**Background**

Steel fabricators weld column cores for building frames: a square tube with a diaphragm plate at each end. The seams are long, hot and repetitive, and welders are scarce. These shops want an arc welding robot arm with a turning positioner for the core and a nozzle cleaning station, delivered and set up as one unit.

**Goals**

- A six-axis arm that carries 10 kg at its tool flange, besides the torch and its sensors.
- Wrist reach of at least 1.3 m from the swivel axis.
- Swivel and shoulder speeds of at least 120 degrees a second.
- Return to a taught point within 0.1 mm.
- Hold cores up to 470 mm long and 150 kg, with a 350 mm tube and 420 mm square diaphragms 16 to 32 mm thick. Weld both seams all round in one clamping.
- Clean the nozzle and trim the wire without an operator.

**Constraints**

- Feet within 2.0 by 1.3 m of floor; at most 1,200 kg without the core.
- Supply: three-phase 200 V, 4 kVA. Cabinet and welding source stand apart.
- Water-cooled 500 A torch, 1.2 mm wire, its hoses and cable hung from overhead. No welding current through bearings or protective earth.
- Tool face to ISO 9409-1-40-4-M6. The arm's foot takes four M16 screws on a 260 mm square.
- Indoors, amid spatter, fume and grinding dust.
- Where the turning work-holder passes fixed parts, gaps to ISO 13854: 25 mm for a finger, 120 mm for a foot.
- 120 units a year. This is a middle-priced product: cost counts, but not ahead of uptime.
- The maker is a general machine builder with machining, fabrication and paint shops. It has regular suppliers for castings, forgings, mouldings, extrusions, gears, heat treatment, electronics and drives.

## Design

**Bringing both seams to the arm**

The core settles the layout. Both seams run round its own axis, so one turning axis is enough and the arm supplies every other movement. A tilting table would add a second drive under 150 kg and give nothing these seams need. I choose an upright faceplate that grips one diaphragm by its corners. The clamp bodies are 40 mm high, so with a 25 mm diaphragm the near seam lies 65 mm in front of the plate and the far one 485 mm.

The plate's centre stands 1,082 mm along the frame from the swivel axis and 236 mm to the front. With the plate facing straight forward, the middle of the far seam would be √(1,082² + 721²) = 1,300 mm from the swivel, close to the end of the arm's reach. Swinging the axis 33 degrees toward the arm brings it to 1,040 mm and the near seam to 1,090 mm.

Arm and positioner could be anchored to the floor separately, but each move of the cell would then mean finding the work again. I put both on one welded frame of 250 mm square hollow section with a 350 mm pedestal. Eight M16 bolts level it and twelve 22 mm holes take the anchors. The pedestal lifts the arm's foot to 395 mm and its shoulder to 885 mm, close to the work axis at 935 mm. The headstock is screwed on, so that it can be shimmed level.

The plate is 880 mm square with cut corners, which sweep a radius of 591 mm. Their lowest point is 935 − 591 = 344 mm above the floor. At 319 mm the frame's corner brace would leave a finger its 25 mm with nothing to spare, so I set it down to 220 mm, where even a foot has its 120. The tightest place on the frame is then the cross beam's edge, 27 mm from the plate. There a foot would need the axis nearly 100 mm higher. I keep the low loading height, and with it that miss, so a fixed sheet guard on the frame must keep feet out from under the plate. Its own gaps to plate, core, torch and the earth lead that turns with the plate have to be worked out.

**Holding 10 kg at full stretch**

The shoulder stands 125 mm forward of the swivel and the lower arm is 600 mm long. The elbow offset of 90 mm and forearm of 745 mm make √(90² + 745²) = 750 mm. Reach to the wrist centre is 1,475 mm, and the flange is 100 mm further.

At full stretch the payload alone puts 10 × 9.81 × 1.45 = 142 N m on the shoulder. With links, drives and torch I estimate 470 N m, and 450 more to reach full speed in 0.3 s. A size 60 cycloidal reducer at 121:1 allows 600 N m rated and 1,500 peak. The 1.5 kW motor gives 7.2 × 121 = 871 N m, so the drive limits its current to suit the reducer. Lifting 470 N m at 140 degrees a second (2.44 rad/s) takes 1.15 kW.

A parallel link with the elbow motor down at the shoulder is the usual way to lighten an arm. Here the elbow's motor and reducer weigh 7 kg, so the link would save 7 × 9.81 × 0.6 = 41 N m, under a tenth, and it would restrict the elbow's swing. I put the drive on the elbow axis: 750 W and 126:1, rated 240 N m against an estimated 195.

The swivel has the same motor as the shoulder and a size 40 reducer, 412 N m rated and 1,029 peak, whose main bearing carries the turret. In the worst pose roll needs about 19 N m of 35, bend 19 of 22, and twist 6 of 10. Those three have strain wave reducers, which have next to no backlash.

A motor in line with the bend axis would start at the reducer's input end, 79 mm from the forearm's middle, and end beyond 180 mm. I lay the two 100 W wrist motors across the forearm and drive by toothed belts under covers that end at 90 mm. The roll motor sits 45.5 mm off its axis behind a 35:56 gear pair, which leaves the middle free for cables.

The faceplate has a 1.5 kW motor, an 18:54 gear pair and a 171:1 reducer, rated 1,568 N m. The core's tilting moment on the reducer is 150 × 9.81 × 0.34 = 500 N m, and plate and clamps add about 90. The sum is to be confirmed against the bearing's catalogue rating.

**Castings for 120 arms**

The links need curved, hollow shapes round their bearings. Welding and machining each from plate takes too long, and 120 a year won't repay die-casting tools. They are sand castings with draft and about 3 mm of stock on machined faces. The links beyond the turret are A356 aluminium, the turret ductile iron and the base grey iron, where weight does no harm.

The lower arm must carry its conduits and also resist twist, which I take as 500 N m, about half the swivel's peak. An open channel with 8 mm walls, 90 mm across and 45 mm deep, would see 500,000 × 8 / (180 × 8³ / 3) = 130 MPa in shear, too much for this alloy. I close a box behind the channel, 28 by 88 mm between wall centres at its narrow end. That gives 500,000 / (2 × 28 × 88 × 8) = 13 MPa before the effect of its core holes, round which it can reach four times that. With the arm upright, nearly all of the swivel's peak can twist it, which makes up to 104 MPa there. That has to be checked against the cast alloy's fatigue strength, and the holes' rims thickened if it fails.

The frame is sawn tube and laser-cut S235 plate. The arm's pad is faced after the pedestal is welded, because welding pulls it out of flat. Hubs, spindles and the tool flange are turned, and the torch's bracket and holder are milled from 6061.

The swivel's end stop is a pin under the turret, 148 mm out, which meets a bar on the base at 172.6 degrees. Peak torque gives 1,029 / 0.148 = 7 kN. On a 78 mm lever and a 25 by 22 mm section that is 271 MPa, elastic in S355. In a runaway the bar bends and is replaced.

**Current and cables that have to turn**

The water-cooled 500 A torch for 1.2 mm wire sits in a phenolic bush. Current returns from a clamp through the earth lead to the faceplate and its hub, then through two 400 A brushes at 250 A each. A phenolic cup and sleeved screws separate the hub from the reducer. Pads and stand-offs keep brushes and studs off the headstock.

Two harnesses lie in a rolling loop in the base, behind sheet skirts, and rise into a hood on the turret. From there a 22 mm and a 14 mm conduit run up the lower arm's channel to the elbow. Four 5 mm cables pass through a fixed-to-the-forearm tube inside the roll drive. The torch bundle hangs from overhead and stays outside the arm.

**Building and reaching it again**

The frame is welded and painted first, then the positioner, base, turret and lower arm are fitted. The forearm, wrist and roll drive are built on the bench and join the elbow as one unit. An open roof lets a finger reach the elbow's plugs. The swivel's input gear stands on its own bearing, so the motor lifts out without it. Gauge pins and plates zero every encoder. Reamer, wire cutter and spray valve stand on a drum between arm and work, and spatter falls into the drum. It is 240 mm across, which leaves 27 mm to the plate's corners; at 260 mm they would pass it by 17. The cutter's hoses run round the arm's side, because on the work's side the turning earth lead would come within 10 mm of them.

**Against the brief**

- Payload 10 kg: met by calculation with its centre at the flange. Each 10 mm further out costs the bend axis 1 N m, so its rating is used up about 30 mm out. The buyer has still to say where the load's centre lies.
- Reach: met, 1,475 mm.
- Speed: 150 and 140 degrees a second by design; to be tested, since the 1.5 kW motors then run above their rated 2,000 rpm.
- Repeatability: to be tested.
- Core size and weight: clamps fit 16 to 32 mm diaphragms; their grip on 150 kg has to be worked out, and the bearing check is open.
- Both seams: within reach. The torch's attitude at the clamped end is to be tested.
- Nozzle and wire: provided for; the cycle is to be tested.
- Feet: met, 1,760 by 1,140 mm.
- Mass: about 1,060 kg estimated. The unit is marked 1,200 kg and must be weighed.
- Supply: not shown. The motors' ratings add up to 5.65 kW, so 4 kVA assumes that they don't all work at their rating together; the load cycle has to be worked out, then tested.
- Welding current: insulated by design; resistance to be tested.
- Tool face and foot pattern: met, with four M6 on a 40 mm circle and four holes for M16 on a 260 mm square.
- Spatter and dust: covers and seals fitted; to be tested.
- Finger gap: missed. The cross beam and the cleaner's drum are 27 mm from the plate, which leaves 2 mm for the frame's tolerances, still to be added up, but the plate's back passes the earth brushes by 6 mm. They need a guard that keeps fingers out from the side and through the plate's slots; its shape and its own gap to the plate have to be worked out. Foot gap: missed, 27 mm against 120.
- Cost: not costed; parts and hours must be priced for 120 a year before release.

Two more compromises remain. The bend axis has its whole stroke only with the torch turned a quarter aside. The frame has no lifting lugs, so slings go to four 36 mm holes in its end plates and round the cross beam. There a sling can slide, and with arm and headstock standing above the slings' hold the unit could tip. Two lugs must be welded to the cross beam, and the sling lengths worked out from the unit's centre of gravity. I estimate that centre about 700 mm along the frame from the swivel and 50 mm to the front. A straight sling from the beam's front end to a hook above it would meet the faceplate's clamps, so the lugs' places and the slings' way past the plate have to be worked out together.

The model that follows still lacks the beam's lugs and both guards named above, and must not be released without them.

design.py (build123d, millimetres) builds the pieces and their assembly, and ends with product, the parts list, where each made piece names the folder of its shop programs. Its other words: bodies: what moves as one, the first standing still; joins: how the copies of a body hold; joints: a tree, each at 0 in the pose drawn; couples: gears, screws, belts and cables; cables: drawn only; order: each copy with the way it comes from, and how far; show: about six seconds of the product at work; stands: false if it is held, hung or bolted down; mounted: what a wall, door or bench holds; yearly: how many are made in a year; spec: the ratings, loads, sizes and flows of such a product; drives: what moves each axis; tools: tool points with their payload; tolerances: datums, sizes and fits that matter, by piece. Part 1 of 6:

FILE: design.py
"""Arc welding cell: a six-axis arm, a faceplate positioner and a nozzle cleaner on one welded frame."""
import math
from functools import cache

from build123d import *


# ---- Axes -----------------------------------------------------------------------------------------------------
PEDESTAL_Z = 395
SHOULDER = (125, 490)                                                               # J2: forward of J1, above the foot
LOWER_ARM, ELBOW_RISE, FOREARM, WRIST = 600, 90, 745, 100
PLATE_AT, PLATE_SWING = (1082, -236, 935), -33
BASE_HEADING = -90                                                                  # the base looks to the front of the cell
POSE = {"J1": 64, "J2": -10.5, "J3": 19.5, "J4": -10, "J5": 52, "J6": 6, "J7": 1}
TRAVEL = {"J1": (-170, 170), "J2": (-110, 155), "J3": (-120, 80), "J4": (-180, 180), "J5": (-135, 135), "J6": (-200, 200), "J7": (-360, 360)}
# Each encoder is zeroed where a gauge pin goes into the reamed holes of both links, or at J4 and J6 a gauge plate into both notches.
ZERO = {"J1": 0, "J2": 20, "J3": 65, "J4": 0, "J5": 0, "J6": 0, "J7": 0}
ZERO_PIN, WRIST_GAUGE = 6, 4                                                        # of J1 to J3 and J7; of J4 to J6

# ---- Shop standards -------------------------------------------------------------------------------------------
STOCK, DRAFT, LEAN, LEAD_IN = 3, 1.5, 1.1, 0.5                                      # LEAN: the draft of tall faces
PITCH = {3: 0.5, 4: 0.7, 5: 0.8, 6: 1, 8: 1.25, 10: 1.5, 12: 1.75, 16: 2, 20: 2.5}
CLEARANCE = {3: 3.4, 4: 4.5, 5: 5.5, 6: 6.6, 8: 9, 10: 11, 12: 13.5, 16: 18}
HEAD = {3: 5.5, 4: 7, 5: 8.5, 6: 10, 8: 13, 10: 16, 12: 18, 16: 24}                 # ISO 4762
KEY = {8: (3, 1.4), 14: (5, 2.3), 19: (6, 2.8), 22: (6, 2.8), 28: (8, 3.3)}         # DIN 6885: shaft, (width, depth in the hub)
SLIP, WIDE_SLIP = 0.03, 0.2                                                         # play of a pilot, taken off the spigot; of a wide one that centres no input gear
BORE_SLIP = 0.1                                                                     # put on a milled bore instead, where a bought pilot only places it and the screws carry by friction
GRIP = 0.02                                                                         # by which a bore is tight on its bearing
SEAT_FIT, SEATS_IN_LINE = "H7", 0.07                                                # size band and position zone of the bores that centre an input gear in its reducer
BACKLASH = 0.06                                                                     # of the module, off each tooth
NIP = 0.5                                                                           # by which a shaft ends short of its wheel, so that the end washer presses the wheel
WASHER = {8: (8.4, 16, 1.6), 10: (10.5, 20, 2), 12: (13, 24, 2.5), 16: (17, 30, 3)}  # ISO 7089
PORT, PORT_THREAD = 10, 13


def bolt_circle(d, count, first=0, centre=(0, 0)):
    turns = [math.radians(first + 360 * k / count) for k in range(count)]
    return [(centre[0] + d / 2 * math.cos(t), centre[1] + d / 2 * math.sin(t)) for t in turns]


def grid(us, vs):
    return [(u, v) for u in us for v in vs]


def both(size):
    return (-size, size)


# ---- Bought drives ---------------------------------------------------------------------------------
# Servo motors with brake and absolute encoder; "stack" is the length of the square part, "seal" the oil seal in the spigot.
MOTOR_130 = dict(square=130, flange=12, stack=100, length=145, cap=100, pilot=110, spigot=5, pcd=145, screw=8, screws=4, shaft=22, reach=50, plug=26, rise=22, lead=1, seal=(25, 37, 5))
MOTOR_80 = dict(square=80, flange=8, stack=86, length=120, cap=72, pilot=70, spigot=3, pcd=90, screw=6, screws=4, shaft=19, reach=35, plug=16, rise=8, lead=1)
MOTOR_60 = dict(square=60, flange=7, stack=78, length=106, cap=54, pilot=50, spigot=3, pcd=70, screw=5, screws=4, shaft=14, reach=30, plug=14, rise=8, lead=-1, seal=(17, 28, 5))
MOTOR_40 = dict(square=40, flange=5, stack=76, length=102, cap=37, pilot=30, spigot=2.5, pcd=46, screw=4, screws=2, shaft=8, reach=25, plug=10, rise=6, lead=1)
# Two-stage cycloidal reducers; "front" and "seat" are the faces of the case flange, behind the output face; "ring" is the O-ring's place behind that flange.
RV_40 = dict(outer=190, spigot=160, width=76, front=24, seat=48, pcd=175, screw=8, screws=16, output=135, out_pcd=88, out_screw=10, out_screws=9, bore=26, ring=8)
RV_60 = dict(outer=183, spigot=160, width=69.5, front=20, seat=42, pcd=172, screw=6, screws=16, output=140, out_pcd=104, out_screw=10, out_screws=9, bore=26, ring=8)
RV_25 = dict(outer=133, spigot=113, width=62, front=18, seat=38, pcd=123, screw=5, screws=16, output=94, out_pcd=66, out_screw=8, out_screws=9, bore=34, ring=8)
RV_160 = dict(outer=280, spigot=240, width=104, front=22, seat=48, pcd=260, screw=12, screws=12, output=190, out_pcd=150, out_screw=12, out_screws=8, bore=36, ring=40)
# Strain wave gearheads with crossed roller output bearing and input shaft.
WAVE_17 = dict(outer=79, spigot=63, front=4, seat=23, back=31, tail=48, width=37, pcd=71, screw=4, screws=6, output=38, out_pcd=27, out_screw=5, out_screws=6, shoulder=38, tip=54)
WAVE_14 = dict(outer=73, spigot=56, front=2, seat=22, back=29, tail=36, width=53, pcd=65, screw=4, screws=6, output=31, out_pcd=17, out_screw=4, out_screws=6, shoulder=66, tip=78)
WAVE_25 = dict(outer=110, flange=8, spigot=90, pcd=102, body=93, case=85, width=42, pilot=66, case_pcd=77, screws=8, shaft=38, hollow=29, tip=56)
SEAL_130, SEAL_80, SEAL_J4, SEAL_TUBE = (40, 55, 8), (32, 45, 7), (115, 127, 6), (26, 34, 4)  # lip seals: shaft, bore, width
O_RING = 2                                                                          # cord
DRAW_SCREW, DRAW_THREAD, SEALING_WASHER = 6, 16, (6.2, 10, 1)                       # hold an input gear on the end of its motor's shaft
J1_SET_SCREW = 20                                                                   # holds that of J1, so far from the motor's flange
J1_END_PLAY = 1.5                                                                   # between the motor's shaft and that gear, which stands on a bearing of its own
BEARING_6818, BEARING_6808, BEARING_6000, BEARING_608 = (90, 115, 13), (40, 52, 7), (10, 26, 8), (8, 22, 7)

# ---- Base (x to its front) ------------------------------------------------------------------------------------
FOOT, FOOT_CORNER, FOOT_T = 330, 35, 20
FOOT_HOLES, FOOT_SPOT = grid(both(130), both(130)), (34, 18)                        # 18 mm holes on 260; spot face: diameter, height
FOOT_DOWELS, FOOT_DOWEL, FOOT_SINK = grid([148], both(92)), 12, 24
J1_SEAT, J1_CUP, J1_CUP_FLOOR = 90, 204, 16
SKIRT_R, SKIRT_T, SKIRT_Z, SKIRT_ARC = 158, 2, (21, 131), (16, 142)
KERB_T, KERB_TOP = 12, 46
SKIRT_SCREW_ANGLES, SKIRT_SCREW_Z = (30, 79, 128), 33
BUFFER, BUFFER_ANGLES, BUFFER_Z = (22, 22, 8), (45, 113), 108
POST_W, POST_X, POST_THREADS = 80, (144, 165), grid(both(17), [75])
STOP_FLOOR, POST_LIP = 115, 157.5                                                   # the post's top is cut away for the J1 stop pin
STOP_PIN, STOP_PIN_R, STOP_PIN_LOW = (16, 45), 148, 118                             # under the turret's front; meets the stop bar at 172.6 degrees
STOP_BAR_X, STOP_BAR_Z, STOP_BAR_W, STOP_BAR_FOOT = (-167, -142), (22, 133), 22, (110, 25)
STOP_BAR_SCREWS = grid([sum(STOP_BAR_X) / 2], both(42))
STOP_BAR_SEAT = (STOP_BAR_X[0] - 5, STOP_BAR_X[1] + 5), both(STOP_BAR_FOOT[0] / 2 + 0.5), 5
J1_STEP_D, J1_STEP_Z = 42, 59                                                       # boss of the bearing on which the J1 input gear stands
J1_PORT_R, J1_PORT_Z, EARTH_POST, J1_ZERO = 103, 56, (-179, 0), (-143, 86)
BAY_X, BAY_Y, BAY_WALL, BAY_TOP, BAY_COVER_T = (-275, -126), 93, 13, 116, 3         # connector bay
BAY_BACK, BAY_COVER_ENDS, BAY_COVER_R = BAY_X[0] - 5, (-120, 2), SKIRT_R + 14
BAY_SCREWS = grid((-258, -190), both(86))
BASE_PLUGS, BIG_SOCKET, SMALL_SOCKET = grid(both(38), [78]), 40, 25                 # threads of the round connectors
BAY_EARTH = (BASE_PLUGS[0][0], 36)                                                  # the panel's own earth screw
BOARD, BOARD_AT, BOARD_Z, BOARD_T = (70, 110), (-222, 0), 28, 1.6                   # encoder backup board
BOARD_HOLES, BOARD_PLUG, BOARD_CELLS = grid(both(30), both(50)), (-18, 38), grid([0], (2, -26))
CELL_PEGS, CELL_PINS = 17, 37.8                                                     # holder of a 17 x 33.5 cell
BOARD_POSTS = [(BOARD_AT[0] + x, y) for x, y in BOARD_HOLES]

# ---- Turret (x forward, y to the left, z from the foot) -------------------------------------------------------
RIM_R, RIM_Z, CROWN_R, CROWN_TOP, TURRET_FLOOR = 180, (135, 150), 160, 182, 170
J1_OUTPUT = J1_SEAT + RV_40["seat"]
HUB_FLANGE, HUB_FLANGE_TOP, HUB_D, HUB_FLOOR, J1_MOTOR_Z = 236, 147, 164, 156, 205  # swivel hub
HUB_SCREWS = bolt_circle(212, 8, 22.5)
J1_OUTLET_Z, J1_RISER, J1_RISER_AT, J1_GROOVE = 195, 6, (-61, 0), (8, 4)            # way of the grease from over the reducer to its outlet
OPEN_HUB_SCREWS = HUB_SCREWS[3:7]                                                   # these run through into the motor's bay
SHOULDER_R, SHOULDER_Y, COLLAR_R = 92, (-73, 55), 100
J2_PORT_Y = -9                                                                      # grease outlet
RIM_THREADS = [(-172, 0), (172, 0), (147, -88)]                                     # by which the casting is held
ZERO_PAD_W, ZERO_PAD_Y, ZERO_R, ZERO_LEAD = 22, -70, (104, 78), 10                  # pads of the zeroing holes of J2 and J3; the arm's holes lie so many degrees before its middle
EYE, EYE_AT, EYE_THREAD, EYE_TAPPED = (10, 25, 45), (8, 24), 17, 20                 # DIN 580: thread, collar and eye, height; down the turret's back, and to the left
ARM_FACE, ARM_OUTPUT = -75, -78                                                     # the lower arm's inner face, the reducers' output faces
J2_SEAT, J2_WALL = ARM_OUTPUT + RV_60["seat"], (-3, 17)
TURRET_FRONT = [(138, 140), (140, 215), (217, 405)]
TURRET_BACK = [(-130, 240), (-132, 140)]
TURRET_LEFT = [(99, 140), (88, 345), (54, 440)]
TURRET_WALL, MOTOR_BAY_Y = 16, 70
WINDOW, WINDOW_AT = (102, 54), (-10, 371)
STOP_BLOCK, STOP_Y, STOP_THREAD = (40, 40, 25), -101, 14
STOP_BUSH, STOP_BUSH_FLANGE = (8.4, 11, 3.5), (16, 1.5)                             # lets the screw clamp through steel
J2_STOPS = [((132, 265), 65), ((-105, 246), -30)]                                   # seat, tilt from upright
HOOD_X, HOOD_Y, HOOD_TOP, HOOD_WALL, HOOD_CORNER = (-86, 102), (-200, -106), 216, 5, 40
HOOD_SEAT = (HOOD_X[0] - 1, HOOD_X[1] + 1), (HOOD_Y[0] - 15, HOOD_Y[1] + 1), 14
HOOD_SCREWS = grid((-67, 83), [-181])
HOOD_GLANDS, GLAND, CONDUITS = [(52, -154), (8, -150)], 32, (22, 14)                # M32 x 1.5; power and signal conduit
HARNESS_HOLE, HARNESS_R, HARNESSES = ((-41, -138), 50), 132, ((15, 3.5), (13, -4))  # the hole passes the base's sockets; a harness: diameter, degrees from the hole's middle
HARNESS_LANES, HARNESS_BEND = (131, 116), 47                                        # radii on which the two lie in the base, and of their rolling bend
HOOD_OUTLETS, HOOD_OUTLET, HOOD_SLIT = [(-52, 196), (0, 196)], 25, 12               # slit down to the rim, so that the hood drops over the leads
BREAKOUT, BREAKOUT_AT, BREAKOUT_SCREWS = (44, 58, 50), (-42, -144), grid((-46, -26), [-180])
BRANCH, ARM_HARNESSES = [at + size / 2 for at, size in zip(BREAKOUT_AT, BREAKOUT)], (12, 10)  # the faces from which its leads leave; those for J3 to J6
GUARD_ROD, GUARD_HALF, GUARD_Y, GUARD_Z, GUARD_BEND = 10, 86, 208, (-30, 80), 45
GUARD_LUG, GUARD_LUG_X, GUARD_POST_Y = (28, 130, 6), 74, 158
SHOULDER_FACE = (18, 232), (420, 595), 12
GUARD_SCREWS = [(SHOULDER[0] + dx, SHOULDER[1] + dz) for dx, dz in grid(both(GUARD_LUG_X), both(14))]

# ---- Lower arm (z along it) -----------------------------------------------------------------------------------
ARM_HUBS, ARM_WAIST, ARM_BLENDS = (85, 62), (61, 47), (140, 90)
ARM_LEVELS = [(-78, 4), (-82, 0), (-125, 1.2), (-132, 3.5), (-154, 22), (-158, 29)]  # y, inset of the outline
ARM_WALL, ARM_HUB_FLOOR = 8, -98
ARM_CHANNEL, ARM_CHANNEL_Z, ARM_BOX_Z = -114, (75, 545), (82, 541)                  # floor of the conduits' channel; the closed box behind it takes the torsion
ARM_CORE_HOLES, ARM_CORE_HOLE = grid([0], (160, 310, 460)), 30                      # in the inner face
ARM_THREADS = grid([0], (220, 400))
ARM_SCOOPS, ARM_SLOT, ARM_SLOT_ENDS = (72, 49), 42, (172, 450)
ARM_WINDOW, ARM_WINDOW_Z = (122, 46), 310
ARM_PAD_Z, ARM_PAD_Y = (432, 482), -120
ARM_CONDUITS, ARM_CLAMP, ARM_CLAMP_SCREW = ((1, -137), (-13, -123)), (44, 36, 20), (17, ARM_WINDOW_Z)  # where the conduits are held, behind the window

# ---- Elbow (origin on J3) -------------------------------------------------------------------------------------
BARREL_R, BARREL_Y = 72, (-73, 72)
J3_SEAT, J3_WALL, J3_MOTOR_Y, J3_RECESS = ARM_OUTPUT + RV_25["seat"], -13, 8, 120
J3_PORT_R, J3_PORT_Y = 73, -18.5                                                    # grease outlet
GEAR_LENGTHS = {"J1": J1_MOTOR_Z - J1_OUTPUT + RV_40["width"], "J2": SHOULDER_Y[1] - ARM_OUTPUT - RV_60["width"] + 14, "J3": 54}  # of the input gears
BOX_X, BOX_HALF, BOX_FLOOR, BOX_WALL = (-65, 147), 70, 24, 7
ROOF_Z, ROOF_SLOPE, ROOF_T = 171, 5, 5                                              # height at the middle of the roof
ROOF_X, ROOF_COVER, ROOF_OPENING = 41, (204, 132), (160, 92)
ROOF_SCREWS = grid((-91, 0, 91), both(56))
ROOF_THREAD = 9                                                                     # of the front pair, which are blind
ROOF_PAD, ROOF_PAD_X, ROOF_PAD_SCREWS = (100, 84, 5), 28, grid((-8, 64), both(28))
SENSOR_BOX, SENSOR_BOX_AT = (36, 36, 30), (ROOF_PAD_X, 28)                          # where the hanging lead meets the sensors' conduit
WING_X, WING_Y, WING_Z = (-60, 5), -156, (106, 158)
WING_BEVEL, WING_BEVEL_WALL, WING_STOP_AT = (33, 72), 15, (-101, -100)              # seat of the backward stop block: tilt, distance from J3
INLET_X, INLET_Y, INLET_Z = (68, 126), -118, (63, 114)
INLET_SOCKET, WING_SOCKET, J3_STOP_AT, INLET_FLOOR = (-93, 91), (-18, 133), (105, -96), 13
ANGLED_PLUG, ANGLED_MOUTH = 18, (0, -26, 17)                                        # turns the signal conduit down, outside the lower arm
ELBOW_BLOCK, ELBOW_BLOCK_Z, ELBOW_BLOCK_SCREWS = (76, 60, 22), 112, grid(both(44), [0])  # on the back wall, its sockets under the roof's opening
ROOM_BACK = BOX_X[0] + BOX_WALL + 1
BLOCK_FRONT = ROOM_BACK + ELBOW_BLOCK[2]
CUP_R, CUP_END, CUP_WALL, CUP_FLANGE = 61, 137, 5, 6
CUP_SCREWS = bolt_circle(133, 4, 45)

# ---- J4 unit and forearm (origin on J4, above J3) -------------------------------------------------------------
NOSE_D, NOSE_END, NOSE_FLANGE_Z, NOSE_FLANGE_END = 140, 292, (-72, 88), 180
NOSE_SCREWS, NOSE_DOWELS = grid(both(58), (-55, 68)), grid(both(61), [10])          # the upper screws pass under the roof's front threads
J4_BULKHEAD, J4_PLATE_T = (174, 186), 8
J4_OUTPUT = J4_BULKHEAD[1] + WAVE_25["width"]
J4_MODULE, J4_TEETH, J4_GEAR_X = 1, (35, 56), (158, 168)
J4_CENTRES = J4_MODULE * sum(J4_TEETH) / 2
J4_PINION = (J4_MODULE, J4_TEETH[0], 11, 28, 10, MOTOR_60["shaft"], 4)              # width, hub, its length, bore, set screw
GEAR_ROOM = [(WAVE_25["case_pcd"] + 12, (0, 0)), (J4_MODULE * J4_TEETH[0] + 10, (0, J4_CENTRES))]
J4_MOTOR_X = BOX_X[1] - J4_PLATE_T
J4_PLATE, J4_PLATE_Z = (96, 128), 14
J4_PLATE_DOWELS = grid(both(39), [40])                                              # hold the centres of the J4 gears, and the seal true to its tube
J4_PLATE_SCREWS, J4_GEAR_SCREWS = [*grid(both(41), [-41]), *grid(both(41), [58])], bolt_circle(33.5, 4, 45)
SPINDLE_END, SPINDLE_WALL, SPINDLE_PILOT, SPINDLE_SCREWS = 282, 10, 44, bolt_circle(62, 6)
TUBE_D, TUBE_BORE, TUBE_START = 26, 21, 133                                         # cable guard through J4
WRIST_CABLES, WRIST_CLAMP_X = bolt_circle(9, 4, 45), (SPINDLE_END - 6, SPINDLE_END + 2)
FLARE_X, WEAR_RING_BORE, WEAR_RING_GRIP = 294, 105, 0.08
WEAR_SEAT_BAND = 0.02                                                               # either way, so that the ring grips on a cold forearm too
J4_NOTCH_R, J4_NOTCH_X = 66, (284, 312)                                             # floor and ends of the zeroing notches
FORK_PAD, FORK_PAD_X, FLARE_THREADS = (34, 24, 3), 560, grid((360, 388), [0])
FLARE = [(140, 303), (126, 313), (117, 332), (86, 470)]                             # diameter, x
FORK_X, FORK_HALF, FORK_R, FORK_WALL, FORK_GAP = 512, 67, 45, 6, 29
FORK_POCKET_X, FORK_POCKET_HALF = 648, 41
MOTOR_WINDOW_X, MOTOR_WINDOW_HALF, MOTOR_LEDGE, MOTOR_POCKET_HALF = (530, 640), 27, 54, 39
MOTOR_POCKET = (MOTOR_WINDOW_X[0] - 3, MOTOR_WINDOW_X[1] + 3), both(MOTOR_POCKET_HALF), 6
BELT_PITCH, PULLEY_TEETH, BELT_LENGTHS = 5, 20, (360, 480)                          # HTD 5M
J5_MOTOR_X, J6_MOTOR_X = (FOREARM - (length - PULLEY_TEETH * BELT_PITCH) / 2 for length in BELT_LENGTHS)
PULLEY_D, PULLEY_Y, PULLEY_W, PULLEY_FLANGE = 30.7, (63, 79.5), 10, (35, 1.5)
GROOVE_D, GROOVE_DEPTH = 3.3, 2.2                                                   # HTD 5M
MOTOR_PLATE, MOTOR_PLATE_SCREW_Z = (46, 76, 5), 32.5
COVER_TOP, COVER_WALL, COVER_FLAT, COVER_LUG = 90, 4, 25, 6
COVER_SCREWS = [(503, 0), *grid([710], both(37))]

# ---- Wrist (origin on J5) and torch (origin on the tool flange) -----------------------------------------------
WRIST_R, WRIST_HALF, WRIST_NOSE, WRIST_ROOM, WRIST_FLOOR = 44, 27, (48, 60), 48, 19
J5_OUTPUT = WRIST_HALF - 2
CHEEK_SEAT = J5_OUTPUT + WAVE_17["seat"]
J5_ZERO_R = WAVE_17["pcd"] / 2                                                      # the zeroing hole over J5, under the right cover
J6_OUTPUT = WRIST_NOSE[1] + WAVE_14["back"]
BEVEL_MODULE, BEVEL_TEETH, BEVEL_BACK = 1.25, 20, 23
BEVEL_HUB, BEVEL_SCREW_Z, BEVEL_SHIM = 20, 19, (8, 14, 0.5)                         # the shim, DIN 988, is picked to set the backlash
CROSS_BEARINGS = (25, PULLEY_Y[0] - BEARING_608[2])
CROSS_START, CROSS_KEYS, CROSS_KEY, END_THREAD = 11, (17, 69), (10, 3, 1.8), 8      # a key: length, width, depth in the shaft
FLANGE_D, FLANGE_RECESS, FLANGE_SCREWS, FLANGE_DOWEL = 50, (25, 7), bolt_circle(40, 4, 45), (0, 20)  # ISO 9409-1-40-4-M6
J6_NOTCH, J6_NOTCH_L = 3, 5                                                         # depth and length of the zeroing notches in flange and wrist
DOWEL_SLOT = 1                                                                      # by which the slot for a second locating pin is longer than wide
SPACER_D, SPACER_L, SPIGOTS, RECESS_DEPTH = 68, 26, (2, 3), 4                       # spigots of spacer and shock sensor, toward the wrist and away from it
BRACKET_T, BRACKET_W, BRACKET_END, BRACKET_SINK = 30, 70, 146, 14
SENSOR_Y, SENSOR_D, SENSOR_L, SENSOR_SCREWS, SENSOR_DOWEL = 108, 72, 32, bolt_circle(40, 4), (10, 26)
SENSOR_THREAD, SENSOR_GRIP = 12, 8
JUNCTION, JUNCTION_Y, PURGE_VALVE, PURGE_VALVE_Y, FITTING_FEET = (40, 44, 42), 66, (30, 22, 20), 132, grid(both(27), [0])
# The holder and all on it have their origin on the torch's axis, in the holder's upper face.
HOLDER_T, HOLDER_W, HOLDER_Y, HOLDER_EAR, HOLDER_SEAT, TORCH_LEAN = 32, 62, (-106, 40), 14, (-72, 13), 20
HOLDER_SLIT, HOLDER_PINCH = 2, 31
TORCH_D, BUSH_D, BUSH_FLANGE, TORCH_BEND = 32, 40, (48, 3), 18
TORCH_PIN, TORCH_PIN_R, TORCH_PIN_Z, BUSH_SLIT = (6, 16), 25, 25, 8                 # stands out of the torch, through the bush's slit, into the holder's keyway
TORCH_BACK, TORCH_BEND_Z, TORCH_NECK_D, TORCH_NECK_R, TORCH_NECK, TORCH_NOZZLE, STICK_OUT = -50, 55, 16, 120, 42, 78, 18
BUNDLE_D, SLEEVE_BEND_Z, SLEEVE_BEND_R, SLEEVE_BEND = 40, -75, 260, 30
SLEEVE_START, SLEEVE_BULGES, SLEEVE_WAIST, SLEEVE_STRAPS, STRAP_W = -8, (56, 55, 53, 49), 47, (72, 120, 192), 5  # straps: how far along the sleeve
SENSOR_ARM = [(-48, 28, 5), (-12, 28, 10), (26, -30, 20), (26, -88, 20), (92, -154, 6), (60, -186, 6), (-26, -100, 30), (-26, -10, 10), (-48, 6, 5)]
SENSOR_ARM_T, SENSOR_ARM_SCREWS, SENSOR_AIM = 6, grid((-40, -22), [17]), 45         # both sensors look so many degrees away from the torch
GROOVE_SENSOR, GROOVE_SENSOR_AT, SENSOR_GLASS = (44, 56, 50), (57, -151), (40, 30, 2)
GROOVE_SENSOR_SCREWS, GROOVE_SENSOR_LEADS = grid([8], both(19)), ((-4, 0), 20)      # the hole passes plug and air hose
SENSOR_GUARD, SENSOR_GUARD_T, SENSOR_GUARD_SCREWS = (56.6, 46, 36), 2, grid(both(12), [0])  # inside width, breadth, height
PYROMETER, PYROMETER_AT, PYROMETER_FEET, SIGHT_TUBE = (40, 28, 28), (0, -52), grid([0], both(20)), (18, 90)

# ---- Frame ----------------------------------------------------------------------------------------------------
TUBE_WALL, SOLE_T, WEB_T = 16, 25, 15
BEAM, BEAM_Y, BEAM_TOP = 250, 20, 340
PEDESTAL, PEDESTAL_PLATE, PEDESTAL_PLATE_T = 350, (370, 400), 23
OUTRIGGER_L, END_PLATE_W, END_PLATE_CORNER = 470, 500, 45
LIFTING_HOLE, LIFTING_HOLES = 36, grid(both(204), [BEAM - 54])
HOLD_DOWN, HOLD_DOWN_SINK = grid(both(90), both(90)), 22                            # vents of the pedestal, by which its plate is held for facing
CROSS_X, CROSS_Y, CAP_T, CAP_INSET = 1335, (-390, 430), 10, 10                      # the cap leaves a shoulder for its weld
BRACE_RUN, BRACE_ANGLE, BRACE_T, BRACE_TOP = 260, 42, 20, BEAM_TOP - 120             # set down, so that the faceplate's corners leave a foot its 120 over it (ISO 13854)
BRACE_DROP = BRACE_RUN * math.tan(math.radians(BRACE_ANGLE))
LEFT_SOLE, RIGHT_SOLE, MID_SOLE, MID_SOLE_X = (500, 680), (350, 320), (120, 110), 1000
LEG, LEG_SPAN, RIGHT_SOLE_SPAN, SOLE_INSET, JACK_INSET = (150, 12), 330, 410, 28, 75  # spans from the main beam's middle
POST, POST_L, POST_FOOT_T = (75, 4.5), 338, 12
DRUM_AT, DRUM_D, DRUM_H, DRUM_T, DRUM_LID_T = (462, 8), 240, 350, 2, 6             # leaves a finger its 25 to the faceplate's corners
DRUM_FOOT, DRUM_FOOT_SCREWS = (140, 170), grid(both(54), both(70))
DRUM_DRAIN, DRUM_DRAIN_AT = 60, (0, 80)                                             # by which the drum is emptied
STAND_AT, STAND_FOOT, STAND_FOOT_SCREWS = (805, 100), (130, 90), grid(both(52), [0])
REAMER, REAMER_AT, REAMER_SCREWS = (114, 70, 110), (56, -31), grid([20], (-76, 14))
REAMER_BIT_AT, REAMER_BIT, REAMER_GUIDES, REAMER_DECK = (32, -31), (15, 54), grid((8, 52), [-48]), 3  # the bit: diameter, height over the housing
REAMER_VALVES = (12, 50, 126)
CUTTER, CUTTER_AT, CUTTER_SCREWS = (44, 40, 152), (102, 26), grid([68], (16, 38))
BLADE_T, BLADE_SCREWS, BLADE_THREAD = 6, grid([12], both(10)), 8
SPRAY_VALVE, SPRAY_AT, SPRAY_SCREWS, SPRAY_COIL = (28, 28, 40), (-64, 30), grid([-64], (6, 54)), (38, 30, 38)
SPRAY_NOZZLE_AT, SPRAY_NOZZLE = (-42, -98), (10, 48)                               # thread, height
BEAM_LOW, BEAM_X, OUTRIGGER_TOP = BEAM_TOP - BEAM, (PEDESTAL / 2, CROSS_X - BEAM / 2), SOLE_T + BEAM
# Hot-finished hollow sections to EN 10210, whose corners are two walls round outside and one inside: width, height, wall, corner, length
TUBES = {name: (wide, high, wall, 2 * wall, length) for name, wide, high, wall, length in (
    ("outrigger", PEDESTAL, BEAM, TUBE_WALL, OUTRIGGER_L), ("pedestal", PEDESTAL, PEDESTAL, TUBE_WALL, PEDESTAL_Z - PEDESTAL_PLATE_T - OUTRIGGER_TOP),
    ("main_beam", BEAM, BEAM, TUBE_WALL, BEAM_X[1] - BEAM_X[0]), ("cross_beam", BEAM, BEAM, TUBE_WALL, CROSS_Y[1] - CROSS_Y[0]),
    ("leg", LEG[0], *LEG, BEAM_LOW - SOLE_T), ("middle_leg", POST[0], *POST, BEAM_LOW - SOLE_T), ("post", POST[0], *POST, POST_L))}
BEAM_TAPS = [(at[1] + dy - BEAM_Y, at[0] + dx - BEAM_X[0]) for at, screws in ((DRUM_AT, DRUM_FOOT_SCREWS), (STAND_AT, STAND_FOOT_SCREWS)) for dx, dy in screws]
PEDESTAL_DOWELS = [(y, -x) for x, y in FOOT_DOWELS]

# ---- Positioner (origin on the face of the faceplate, y into the headstock) -----------------------------------
PLATE, PLATE_T, PLATE_CORNER, PLATE_PILOT = 880, 25, 45, 190
SLOT_W, CORNER_SLOT, SIDE_SLOT, SIDE_HOLE = 24, (215, 555), (200, 345), 375
PLATE_CORNER_HOLES = [(420, 385), (385, 420), (420, 345), (345, 420)]
PLATE_SCREWS, PLATE_THREAD = bolt_circle(225, 8, 22.5), 24
J7_OUTPUT, J7_HUB_D, J7_HUB_FLOOR, J7_HUB_END, J7_HUB_ROOM = 62, 260, 38, 64, 178
INSULATOR_D, INSULATOR_T, INSULATOR_RIM, J7_HUB_BORE = 200, 3, 4, 50                # the cup between hub and reducer
HUB_SLEEVE, BRUSH_SLEEVE = (12.4, 15, 20, 26, 3), (6.2, 8, 11, 14, 1.5)             # insulate the screws: bore, diameter, length, flange, its thickness
HEAD_W, HEAD_Y, HEAD_TOP, HEAD_FRONT_T, HEAD_SIDE_T = 370, (J7_OUTPUT + RV_160["seat"], 400), 185, 22, 20
HEAD_BASE, HEAD_BASE_T, HEAD_BASE_Y = (450, 350), 25, 245
HEAD_SCREWS, HEAD_DOWELS = grid(both(208), (95, 185, 270)), grid(both(208), [228])  # hold the headstock on the beams, where it is shimmed level
FRONT_SCREW_Z, FRONT_DOWEL_Z, FRONT_THREAD, HEAD_DOWEL = (-185, -98, -10, 78, 165), -54, 22, (10, 32)
FRONT_X, FRONT_LOW, HEAD_RELIEF = both((HEAD_W - HEAD_SIDE_T) / 2), -205, 3         # the rest of the stand lies so far behind the two milled edges that carry the front
FRONT_SCREWS, FRONT_SINK, FRONT_EARTH = grid(FRONT_X, FRONT_SCREW_Z), 10, (-140, -140)
J7_ZERO = (0, -170)
HEAD_FLOOR = BEAM_TOP + HEAD_BASE_T - PLATE_AT[2]
HEAD_DEPTH = HEAD_Y[1] - HEAD_Y[0] - HEAD_FRONT_T
J7_CASE_Y = HEAD_Y[0] + HEAD_FRONT_T
HEAD_COVER_SCREWS, HEAD_COVER_THREAD = grid(FRONT_X, (-530, -195, 140)), 13
HEAD_PLUGS, HEAD_EARTH, EARTH_STUDS = grid(both(60), [-480]), (-60, -430), grid(both(110), [300])
STAND_OFF, STAND_OFF_STUD, STAND_OFF_THREAD = (41, 40), (10, 12), 18                # insulator under each earth stud: flats, height
EARTH_WASHER = (5.3, 10, 0.6)                                                       # DIN 6798 A, pressed flat
J7_MODULE, J7_TEETH, J7_GEAR_Y, J7_SHAFT = 2.5, (18, 54), (172, 192), 28
J7_CENTRES = J7_MODULE * sum(J7_TEETH) / 2
J7_PINION = (J7_MODULE, J7_TEETH[0], 22, 37, 18, MOTOR_130["shaft"], 6)
J7_CASE_D, J7_CASE_FLANGE, J7_CASE_ROOF, J7_MOTOR_Y = 262, (316, 14), 206, 222
J7_CASE_SCREWS = [point for angle in range(-50, 231, 56) for point in bolt_circle(294, 1, angle)]
J7_CASE_BACK, J7_PORTS = J7_MOTOR_Y - 5, [(0, 95), (-95, 0)]
BRUSH_ANGLES, BRUSH_R, BRUSH_SCREW, BRUSH_PAD = (45, 135), 172, 24, (56, 76, 4)
CORE, CORE_WALL, CORE_CORNER, CORE_END = 350, 19, 55, -510                          # the column core that is welded
DIAPHRAGM, DIAPHRAGM_T, DIAPHRAGM_CORNER = 420, 25, 7
CLAMP_W, CLAMP_R, SHOE_T, CLAMP_SCREW_R, CLAMP_NUT_R = 70, (268, 344), 40, 320, (282, 302)
VEE_W, VEE_T, VEE_HORN, VEE_ROOT, VEE_LEAD = 80, 15, 262, 6, 3                      # it centres diaphragms of 16 to 32 by a corner
VEE_APEX, VEE_SCREWS, VEE_SINK, VEE_THREAD = (DIAPHRAGM + 0.6) / math.sqrt(2), grid([300], both(24)), 9, 17
JAW_T, JAW_R, JAW_STEP, JAW_SLIDE = 28, (280, 344), (302, 21), 18                   # the step before the bolt: where, how high; the jaw slides back clear of the work
TOE_R, TOE_T, TOE_SCREWS = (276, 294), 10, grid([287], both(25))
HEEL_SCREW, HEEL_SCREWS = (10, 30), grid([335], both(24))
TONGUE, CLAMP_BACK_T, CLAMP_BACK_R = (SLOT_W - 0.6, 8), 12, (266, 318)
CLAMP_EARTH, CLAMP_EARTH_THREAD = (280, 20), 16                                     # for the earth lead
LUGS = {5: (9, 1, 5, 16), 10: (22, 3, 20, 46), 16: (28, 3, 20, 50)}                 # by their screw: width, thickness, barrel, reach

# ---- Where each link stands -----------------------------------------------------------------------------------
AT_BASE = Pos(0, 0, PEDESTAL_Z) * Rot(0, 0, BASE_HEADING)
AT_TURRET = AT_BASE * Rot(0, 0, POSE["J1"])
AT_ARM = AT_TURRET * Pos(SHOULDER[0], 0, SHOULDER[1]) * Rot(0, POSE["J2"], 0)
AT_ELBOW = AT_ARM * Pos(0, 0, LOWER_ARM) * Rot(0, POSE["J3"], 0)
AT_NOSE = AT_ELBOW * Pos(0, 0, ELBOW_RISE)
AT_FOREARM = AT_NOSE * Rot(POSE["J4"], 0, 0)
AT_WRIST = AT_FOREARM * Pos(FOREARM, 0, 0) * Rot(0, POSE["J5"], 0)
AT_FLANGE = AT_WRIST * Pos(WRIST, 0, 0) * Rot(POSE["J6"], 0, 0)
AT_HEAD = Pos(*PLATE_AT) * Rot(0, 0, PLATE_SWING)
AT_PLATE = AT_HEAD * Rot(0, POSE["J7"], 0)
ROOF = Pos(ROOF_X, 0, ROOF_Z) * Rot(0, -ROOF_SLOPE, 0)


# ---- Features -------------------------------------------------------------------------------------------------
# A way is "+X" ... "-Z"; a level is measured along its axis; a point gives the two other coordinates in their order.
CUT = Mode.SUBTRACT
BELOW, ABOVE = (Align.CENTER, Align.CENTER, Align.MAX), (Align.CENTER, Align.CENTER, Align.MIN)


def sense(way):
    return -1 if way[0] == "-" else 1


def place(way, level, point=(0, 0)):
    at = list(point)
    at.insert("XYZ".index(way[-1]), level)
    return Vector(*at)


def seat(way, level, point=(0, 0)):
    """A place on a face that looks along way."""
    return Plane(place(way, level, point), x_dir=place(way, 0, (1, 0)), z_dir=place(way, sense(way))).location


def seats(way, level, points):
    return [seat(way, level, point) for point in points]


def across(axis, level):
    """The sketch plane square to an axis."""
    return {"X": Plane.YZ.offset(level), "Y": Plane.XZ.offset(-level), "Z": Plane.XY.offset(level)}[axis]


def outline(points, radius=0):
    """A polygon with rounded corners: one radius for all, or a third number at a point."""
    with BuildSketch() as sketch:
        corners = [p[:2] for p in points]
        clockwise = sum(a[0] * b[1] - a[1] * b[0] for a, b in zip(corners, corners[1:] + corners[:1])) < 0
        Polygon(*(corners[::-1] if clockwise else corners), align=None)
        for p in points:
            if r := (p[2] if len(p) > 2 else radius):
                fillet(sketch.vertices().sort_by_distance((*p[:2], 0))[0], r)
    return sketch.sketch


def oblong(us, vs, radius=0):
    return outline([(us[0], vs[0]), (us[1], vs[0]), (us[1], vs[1]), (us[0], vs[1])], radius)


def prism(sketch, axis, start, end, taper=0, mode=Mode.ADD):
    """Extrudes a sketch along an axis from one level to another."""
    way = place(axis, 1 if end > start else -1)
    faces = [face if face.normal_at().dot(way) > 0 else -face for face in (across(axis, start) * sketch).faces()]
    extrude(faces, amount=abs(end - start), dir=way, taper=taper, mode=mode)


def parted(sketch, axis, low, high, taper=DRAFT, parting=0, mode=Mode.ADD):
    """A prism with draft to both sides of the parting."""
    with BuildPart(mode=Mode.PRIVATE) as halves:
        prism(sketch, axis, parting, low, taper)
        prism(sketch, axis, parting, high, taper)
    add(halves.part, mode=mode)


def block(xs, ys, zs, mode=Mode.ADD):
    prism(oblong(xs, ys), "Z", *zs, mode=mode)


def turned(axis, rows, centre=(0, 0), mode=Mode.ADD):
    """Revolves an outline of (diameter, level) or (diameter, level, corner radius)."""
    origin, along, out = place(axis, 0, centre), place(axis, 1), place(axis, 0, (1, 0))
    half = outline([(row[1], row[0] / 2, *row[2:]) for row in rows])
    revolve((Plane(origin, x_dir=along, z_dir=along.cross(out)) * half).faces(), Axis(origin, along), mode=mode)


def disc(axis, d, start, end, centre=(0, 0), mode=Mode.ADD):
    turned(axis, [(0, start), (d, start), (d, end), (0, end)], centre, mode)


def bored(way, mouth, steps, centre=(0, 0)):
    """A stepped bore into the face that looks along way: steps of (diameter, floor), each with its lead-in."""
    rows, top = [(0, mouth)], mouth
    for d, floor in steps:
        rows += [(d + 2 * LEAD_IN, top), (d, top - sense(way) * LEAD_IN), (d, floor)]
        top = floor
    turned(way[-1], [*rows, (0, top)], centre, CUT)


def drilled(places, d, depth):
    with Locations(*places):
        Cylinder(d / 2, depth, align=BELOW, mode=CUT)


def tapped(places, size, depth):
    """Blind threads, drilled three pitches deeper."""
    drilled(places, size, depth)
    drilled(places, round(size - PITCH[size] + 0.001, 1), depth + 3 * PITCH[size])


def counterbored(places, size, depth, sink):
    drilled(places, CLEARANCE[size], depth)
    drilled(places, HEAD[size] + 1, sink)


def faced(way, level, us, vs, depth=2 * STOCK + 2, radius=0):
    """Takes the machining stock off a face."""
    prism(oblong(us, vs, radius), way[-1], level, level + sense(way) * depth, mode=CUT)


def notch(wide, root, mouth):
    """A slot from the middle of its round root to that of its other end."""
    with BuildSketch() as sketch:
        SlotCenterPoint([(a + b) / 2 for a, b in zip(root, mouth)], root, wide)
    return sketch.sketch


def keyway(shaft, start, end):
    """Bore and keyway of a hub on the z axis."""
    width, depth = KEY[shaft]
    disc("Z", shaft, start, end, mode=CUT)
    block((0, shaft / 2 + depth), both(width / 2), (start, end), CUT)


def key(shaft, start, end):
    width, depth = KEY[shaft]
    block((0, shaft / 2 + depth - 0.2), both(width / 2 - 0.01), (start, end))


def involute(module, teeth):
    """A spur gear's outline, 20 degrees, with a tooth on the x axis."""
    pitch, alpha = module * teeth / 2, math.radians(20)
    base, tip, root = pitch * math.cos(alpha), pitch + module, pitch - 1.25 * module

    def flank(r, side):
        roll = math.acos(min(base / r, 1))
        turn = math.pi / teeth + side * ((math.pi / 2 + BACKLASH) / teeth - math.tan(alpha) + alpha + math.tan(roll) - roll)
        return (r * math.cos(turn), r * math.sin(turn))

    start, end = max(base, root), tip + module / 20
    with BuildSketch() as gap:
        with BuildLine():
            for side in both(1):
                Spline(*[flank(start + (end - start) * k / 4, side) for k in range(5)])
                if start > root:
                    Line(flank(root, side), flank(start, side))
            Line(flank(root, -1), flank(root, 1))
            RadiusArc(flank(end, 1), flank(end, -1), end)
        make_face()
    with BuildSketch() as sketch:
        Circle(tip)
        with PolarLocations(0, teeth):
            add(gap.sketch, mode=CUT)
    return sketch.sketch


# ---- Base -----------------------------------------------------------------------------------------------------
def case_points(unit, centre=(0, 0)):
    return bolt_circle(unit["pcd"], unit["screws"], 180 / unit["screws"], centre)


def skirt_seats(radius, angles=SKIRT_SCREW_ANGLES, z=SKIRT_SCREW_Z):
    return [Rot(0, 0, side * angle) * seat("+X", radius, (0, z)) for side in both(1) for angle in angles]


@cache
def base_casting():
    with BuildPart() as part:
        with BuildSketch(Plane.XY.offset(-STOCK)) as foot:
            RectangleRounded(FOOT, FOOT, FOOT_CORNER)
            add(oblong((BAY_X[0] - 4, 0), both(BAY_Y + 4), 8))
            fillet([v for v in foot.vertices() if abs(v.X + FOOT / 2) < 1 and abs(abs(v.Y) - BAY_Y - 4) < 1], 12)
        extrude(amount=FOOT_T + STOCK, taper=DRAFT)
        top, cup = J1_SEAT + STOCK, RV_40["spigot"] - 2 * STOCK
        turned("Z", [(0, 5), (J1_CUP + 24, 5), (J1_CUP + 24, FOOT_T - 2), (J1_CUP + 4, FOOT_T + 6, 8), (J1_CUP, top, 3), (0, top)])
        turned("Z", [(0, top + 1), (cup, top + 1), (cup - 6, J1_CUP_FLOOR, 8), (0, J1_CUP_FLOOR)], mode=CUT)
        turned("Z", [(0, 5), (J1_STEP_D + 3, 5), (J1_STEP_D, J1_STEP_Z + STOCK, 2), (0, J1_STEP_Z + STOCK)])
        prism(oblong(STOP_BAR_SEAT[0], both(STOP_BAR_FOOT[0] / 2 + 9), 6), "Z", 5, STOP_BAR_Z[0] + STOCK + 1, DRAFT)
        inner = 2 * (SKIRT_R - KERB_T)
        turned("Z", [(inner - 2, 5), (2 * SKIRT_R + 0.5, 5), (2 * SKIRT_R - 1.1, KERB_TOP, 3), (inner, KERB_TOP, 3)])
        prism(oblong((POST_X[0] - 1, POST_X[1] - 1), both(POST_W / 2), 4), "Z", 5, SKIRT_Z[1], LEAN)
        for side in both(1):
            walls = sorted((side * (BAY_Y + 2), side * (BAY_Y - BAY_WALL - 2)))
            prism(oblong((BAY_X[0] - 2, BAY_X[1]), walls, 4), "Z", 5, SKIRT_Z[1], LEAN)      # as high as the post: the casting stands on them to be faced
        for post in (*BOARD_POSTS, EARTH_POST):
            turned("Z", [(0, 5), (15, 5), (12, BOARD_Z + 2), (0, BOARD_Z + 2)], post)
    return part.part


def over_post():
    """The way of the J1 stop pin."""
    return (POST_X[0] - 12, POST_LIP), both(POST_W / 2 + 12), 5


def j1_inlet():
    """Grease goes in under the reducer, behind a skirt, and rises through it."""
    return seat("+Y", J1_PORT_R, (0, J1_PORT_Z))


def make_base():
    with BuildPart() as part:
        add(base_casting())
        faced("-Z", 0, both(FOOT), both(FOOT))
        disc("Z", J1_CUP + 10, J1_SEAT, J1_SEAT + 2 * STOCK, mode=CUT)
        bored("+Z", J1_SEAT, [(RV_40["spigot"], J1_STEP_Z), (BEARING_6000[1] - GRIP / 2, J1_STEP_Z - BEARING_6000[2]), (20, J1_STEP_Z - BEARING_6000[2] - 3)])
        tapped(seats("+Z", J1_SEAT, case_points(RV_40)), RV_40["screw"], 18)
        faced("+Z", BAY_TOP, (BAY_X[0] - 10, BAY_X[1] + 5), both(BAY_Y + 10), SKIRT_Z[1] - BAY_TOP)
        tapped(seats("+Z", BAY_TOP, BAY_SCREWS), 5, 11)
        for post in (*BOARD_POSTS, EARTH_POST):
            disc("Z", 16, BOARD_Z, BOARD_Z + 3, post, CUT)
        tapped(seats("+Z", BOARD_Z, BOARD_POSTS), 3, 8)
        drilled(seats("+Z", FOOT_T, FOOT_HOLES), FOOT_SPOT[0], FOOT_T - FOOT_SPOT[1])
        with Locations(*seats("-Z", 0, FOOT_HOLES)):
            CounterSinkHole(CLEARANCE[16] / 2, FOOT_SINK / 2, FOOT_T, 90)
        drilled(seats("+Z", FOOT_T, FOOT_DOWELS), FOOT_DOWEL, FOOT_T)
        drilled(skirt_seats(SKIRT_R), 5, KERB_T + 2)
        tapped([seat("+Z", BOARD_Z, EARTH_POST)], 5, 11)
        for (xs, ys, corner), floor, top in ((over_post(), STOP_FLOOR, SKIRT_Z[1]), (STOP_BAR_SEAT, STOP_BAR_Z[0], KERB_TOP)):
            faced("+Z", floor, xs, ys, top - floor, corner)
        drilled(seats("+Z", STOP_BAR_Z[0], STOP_BAR_SCREWS), 12, STOP_BAR_Z[0])
        drilled([seat("+Z", BAY_TOP, J1_ZERO)], ZERO_PIN, 12)
        drilled(seats("+X", POST_X[1], POST_THREADS), 5, POST_X[1] - POST_X[0] + 1)
        drilled([j1_inlet() * Pos(0, 0, 1)], PORT, 30)
    return part.part


def make_stop_bar():
    """Holds the peak torque of J1, 7 kN, elastically. In a runaway it bends at 15 kN, takes the arm's 290 J within 8 degrees, and is replaced."""
    half, (wide, high), top = STOP_BAR_W / 2, STOP_BAR_FOOT, STOP_BAR_Z[1] - STOP_BAR_Z[0]
    side = [(wide / 2, 0), (wide / 2, high, 3), (half, high, 8), (half, top, 2)]
    with BuildPart() as part:
        prism(outline([*side, *((-x, *rest) for x, *rest in side[::-1])]), "Z", 0, STOP_BAR_X[1] - STOP_BAR_X[0])
        drilled(stop_bar_seats(), CLEARANCE[12], high)
    return part.part


def stop_bar_seats():
    return seats("+Y", STOP_BAR_FOOT[1], [(y, x - STOP_BAR_X[0]) for x, y in STOP_BAR_SCREWS])

def make_skirt():
    """One of the two sheets round the cable loop of J1."""
    with BuildPart() as part:
        with BuildSketch(Plane.XZ.rotated((0, 0, SKIRT_ARC[0]))):
            add(oblong((SKIRT_R, SKIRT_R + SKIRT_T), SKIRT_Z))
        revolve(axis=Axis.Z, revolution_arc=SKIRT_ARC[1] - SKIRT_ARC[0])
        drilled([*skirt_seats(SKIRT_R + SKIRT_T + 1)[3:], *skirt_seats(SKIRT_R + SKIRT_T + 1, BUFFER_ANGLES, BUFFER_Z)[2:]], CLEARANCE[5], SKIRT_T + 2)
    return part.part


def make_bay_cover():
    """Roof and connector panel of the bay behind the base."""
    t, back, (front, low) = BAY_COVER_T, BAY_BACK, BAY_COVER_ENDS
    with BuildPart() as part:
        section = [(front, BAY_TOP), (back, BAY_TOP, t), (back, low), (back - t, low), (back - t, BAY_TOP + t, 2 * t), (front, BAY_TOP + t)]
        prism(outline(section), "Y", -BAY_Y, BAY_Y)
        disc("Z", 2 * BAY_COVER_R, BAY_TOP, BAY_TOP + t, mode=CUT)
        drilled(seats("+Z", BAY_TOP + t, BAY_SCREWS), CLEARANCE[5], t)
        drilled(seats("-X", back - t, BASE_PLUGS), BIG_SOCKET + 0.5, t)
        drilled([seat("-X", back - t, BAY_EARTH)], CLEARANCE[5], t)
    return part.part


# ---- Turret ---------------------------------------------------------------------------------------------------
def j2_stop_seats():
    drop = (SHOULDER_Y[0] - STOP_Y) * math.tan(math.radians(LEAN))
    return [Pos(x, STOP_Y, z) * Rot(0, tilt, 0) * Pos(0, 0, -drop) * Rot(LEAN, 0, 0) for (x, z), tilt in J2_STOPS]


def back_slope():
    """Of the turret's back, in radians."""
    return math.atan2(SHOULDER[1] - TURRET_BACK[0][1], SHOULDER[0] - TURRET_BACK[0][0]) + math.asin(SHOULDER_R / math.dist(SHOULDER, TURRET_BACK[0]))


def eye_seat():
    down, left = EYE_AT
    return Pos(SHOULDER[0], 0, SHOULDER[1]) * Rot(0, -math.degrees(back_slope()), 0) * Pos(-down, left, SHOULDER_R - left * math.tan(math.radians(LEAN))) * Rot(-LEAN, 0, 0)


def zero_angle(end, turn):
    """The way from J2 (end 0) or J3 (end 1) to its zeroing hole, with the joint at that angle."""
    return (1 - 2 * end) * (90 - ZERO_LEAD - turn)


def zero_hole(end, turn=0, centre=(0, 0)):
    return bolt_circle(2 * ZERO_R[end], 1, zero_angle(end, turn), centre)[0]


def zero_pad(end, turn):
    return Rot(0, 0, zero_angle(end, turn)) * oblong((ZERO_R[end] - 12, ZERO_R[end] + 8), both(ZERO_PAD_W / 2), 4)


def turret_side():
    """Side view: front column, round shoulder, sloping back."""
    x, r, lean = SHOULDER[0], SHOULDER_R, back_slope()
    apex = (x + r, TURRET_BACK[0][1] + (x + r - TURRET_BACK[0][0]) * math.tan(lean), r)
    return outline([TURRET_FRONT[0], (*TURRET_FRONT[1], 70), (*TURRET_FRONT[2], 300), apex, (*TURRET_BACK[0], 60), TURRET_BACK[1]])


@cache
def turret_body():
    with BuildPart() as part:
        parted(turret_side(), "Y", SHOULDER_Y[0] - 10, TURRET_LEFT[0][0] + 10, LEAN)
        front = [(SHOULDER_Y[0] + 1, 100), (TURRET_LEFT[0][0] + 2, 100), (*TURRET_LEFT[1], 150), (*TURRET_LEFT[2], 100), (TURRET_LEFT[2][0], 620), (SHOULDER_Y[0] + 1, 620)]
        prism(outline(front), "X", -200, 300, mode=Mode.INTERSECT)
        fillet([e for e in part.edges() if abs(e.center().Y) > 40 and e.center().Z > 150 and e.bounding_box().size.Y < 40], 7)
        right, left = SHOULDER_Y[0] - STOCK, SHOULDER_Y[1] + STOCK
        turned("Y", [(0, right), (2 * COLLAR_R - 3, right), (2 * COLLAR_R, 0), (0, 0)], SHOULDER)
        prism(Pos(*SHOULDER) * zero_pad(0, ZERO["J2"]), "Y", 0, ZERO_PAD_Y, LEAN)
        turned("Y", [(0, left - 9), (2 * SHOULDER_R - 15, left - 9), (2 * SHOULDER_R - 17, left), (0, left)], SHOULDER)
        low = RIM_Z[0] - 2 * STOCK
        turned("Z", [(0, low), (2 * RIM_R, low), (2 * RIM_R, RIM_Z[1], 4), (2 * CROWN_R + 4, RIM_Z[1] + 1, 4), (2 * CROWN_R, CROWN_TOP, 16), (0, CROWN_TOP + 4)])
        prism(hood_plan(), "Z", low, RIM_Z[1] + STOCK + 1)
        add(turret_lugs())
        parted(oblong(both(2 * RIM_R), (low - 20, low)), "Y", HOOD_Y[0] - 5, -HOOD_Y[0], -LEAN, mode=CUT)
    return part.part


@cache
def turret_lugs():
    """The two posts that carry the J2 stop blocks."""
    with BuildPart() as part:
        for ((x, z), tilt), foot in zip(J2_STOPS, ((106, 135), (-128, -92))):
            du, dv = 23 * math.cos(math.radians(tilt)), -23 * math.sin(math.radians(tilt))
            low, high = (x - du, z - dv), (x + du, z + dv)
            front, back = ([(foot[1], TURRET_FRONT[1][1], 30)], [(foot[0], low[1] - 85, 30)]) if tilt > 0 else ([], [])
            post = outline([(foot[0], RIM_Z[1] - 5), (foot[1], RIM_Z[1] - 5), *front, (*high, 3), (*low, 3), *back])
            prism(post, "Y", SHOULDER_Y[0], STOP_Y - 22, LEAN)
            if tilt > 0:
                prism(post, "Y", SHOULDER_Y[0], SHOULDER_Y[0] + 12)
            else:
                block((x - 30, x + 30), (SHOULDER_Y[0] - 7, SHOULDER_Y[0]), (TURRET_FLOOR + 20, z + 30), CUT)       # room for the J2 cables
                block((foot[0], x + 4), (SHOULDER_Y[0], SHOULDER_Y[0] + 12), (RIM_Z[1], TURRET_FLOOR + 20))
    return part.part


@cache
def turret_room():
    """The bay of the J1 motor, open to the right and to the back, with the window in the front column."""
    x, z = SHOULDER
    r = COLLAR_R + 1
    with BuildPart() as part:
        under = [(x - r, z - r, r - 1), (x - r, 600), (-170, 600), (-170, TURRET_FLOOR + 20), (-106, TURRET_FLOOR + 20), (-104, TURRET_FLOOR, 6)]
        inside = [(TURRET_FRONT[1][0] - TURRET_WALL, TURRET_FLOOR, 8), (TURRET_FRONT[1][0] - TURRET_WALL, 220, 60), (x + SHOULDER_R - TURRET_WALL - 6, z - r + 10, 8), (x + 30, z - r, 40)]
        prism(outline(inside + under), "Y", SHOULDER_Y[0] + TURRET_WALL, MOTOR_BAY_Y)
        prism(outline([(MOTOR_BAY_Y + 1, 352), (36, 440), (36, 620), (MOTOR_BAY_Y + 1, 620)]), "X", -200, 300, mode=CUT)
        opening = [(100, TURRET_FLOOR, 8), (104, 290, 60), (x + 45, z - r - 2, 12)]
        prism(outline(opening + under), "Y", SHOULDER_Y[0] + TURRET_WALL + 5, -RIM_R - 5)
        prism(Pos(*WINDOW_AT) * oblong(both(WINDOW[0] / 2), both(WINDOW[1] / 2), 16), "X", x + 30, x + SHOULDER_R + 30)
        disc("Z", HUB_D + 8, RIM_Z[0] - 40, J1_MOTOR_Z + 6)
        add(turret_lugs(), mode=CUT)
    return part.part


@cache
def turret_pattern():
    with BuildPart() as part:
        add(turret_body())
        add(shoulder_pockets(), mode=CUT)
        with BuildPart(mode=CUT):
            prism(oblong((HOOD_X[0] + 2, HOOD_X[1] - 2), (HOOD_Y[0] - 20, HOOD_Y[1] - 2), 11), "Z", RIM_Z[1], CROWN_TOP + 8)
            prism(oblong(both(RIM_R), (RIM_Z[1] + 4, CROWN_TOP + 10)), "Y", HOOD_Y[1], HOOD_Y[0] - 5, -LEAN, Mode.INTERSECT)
    return part.part
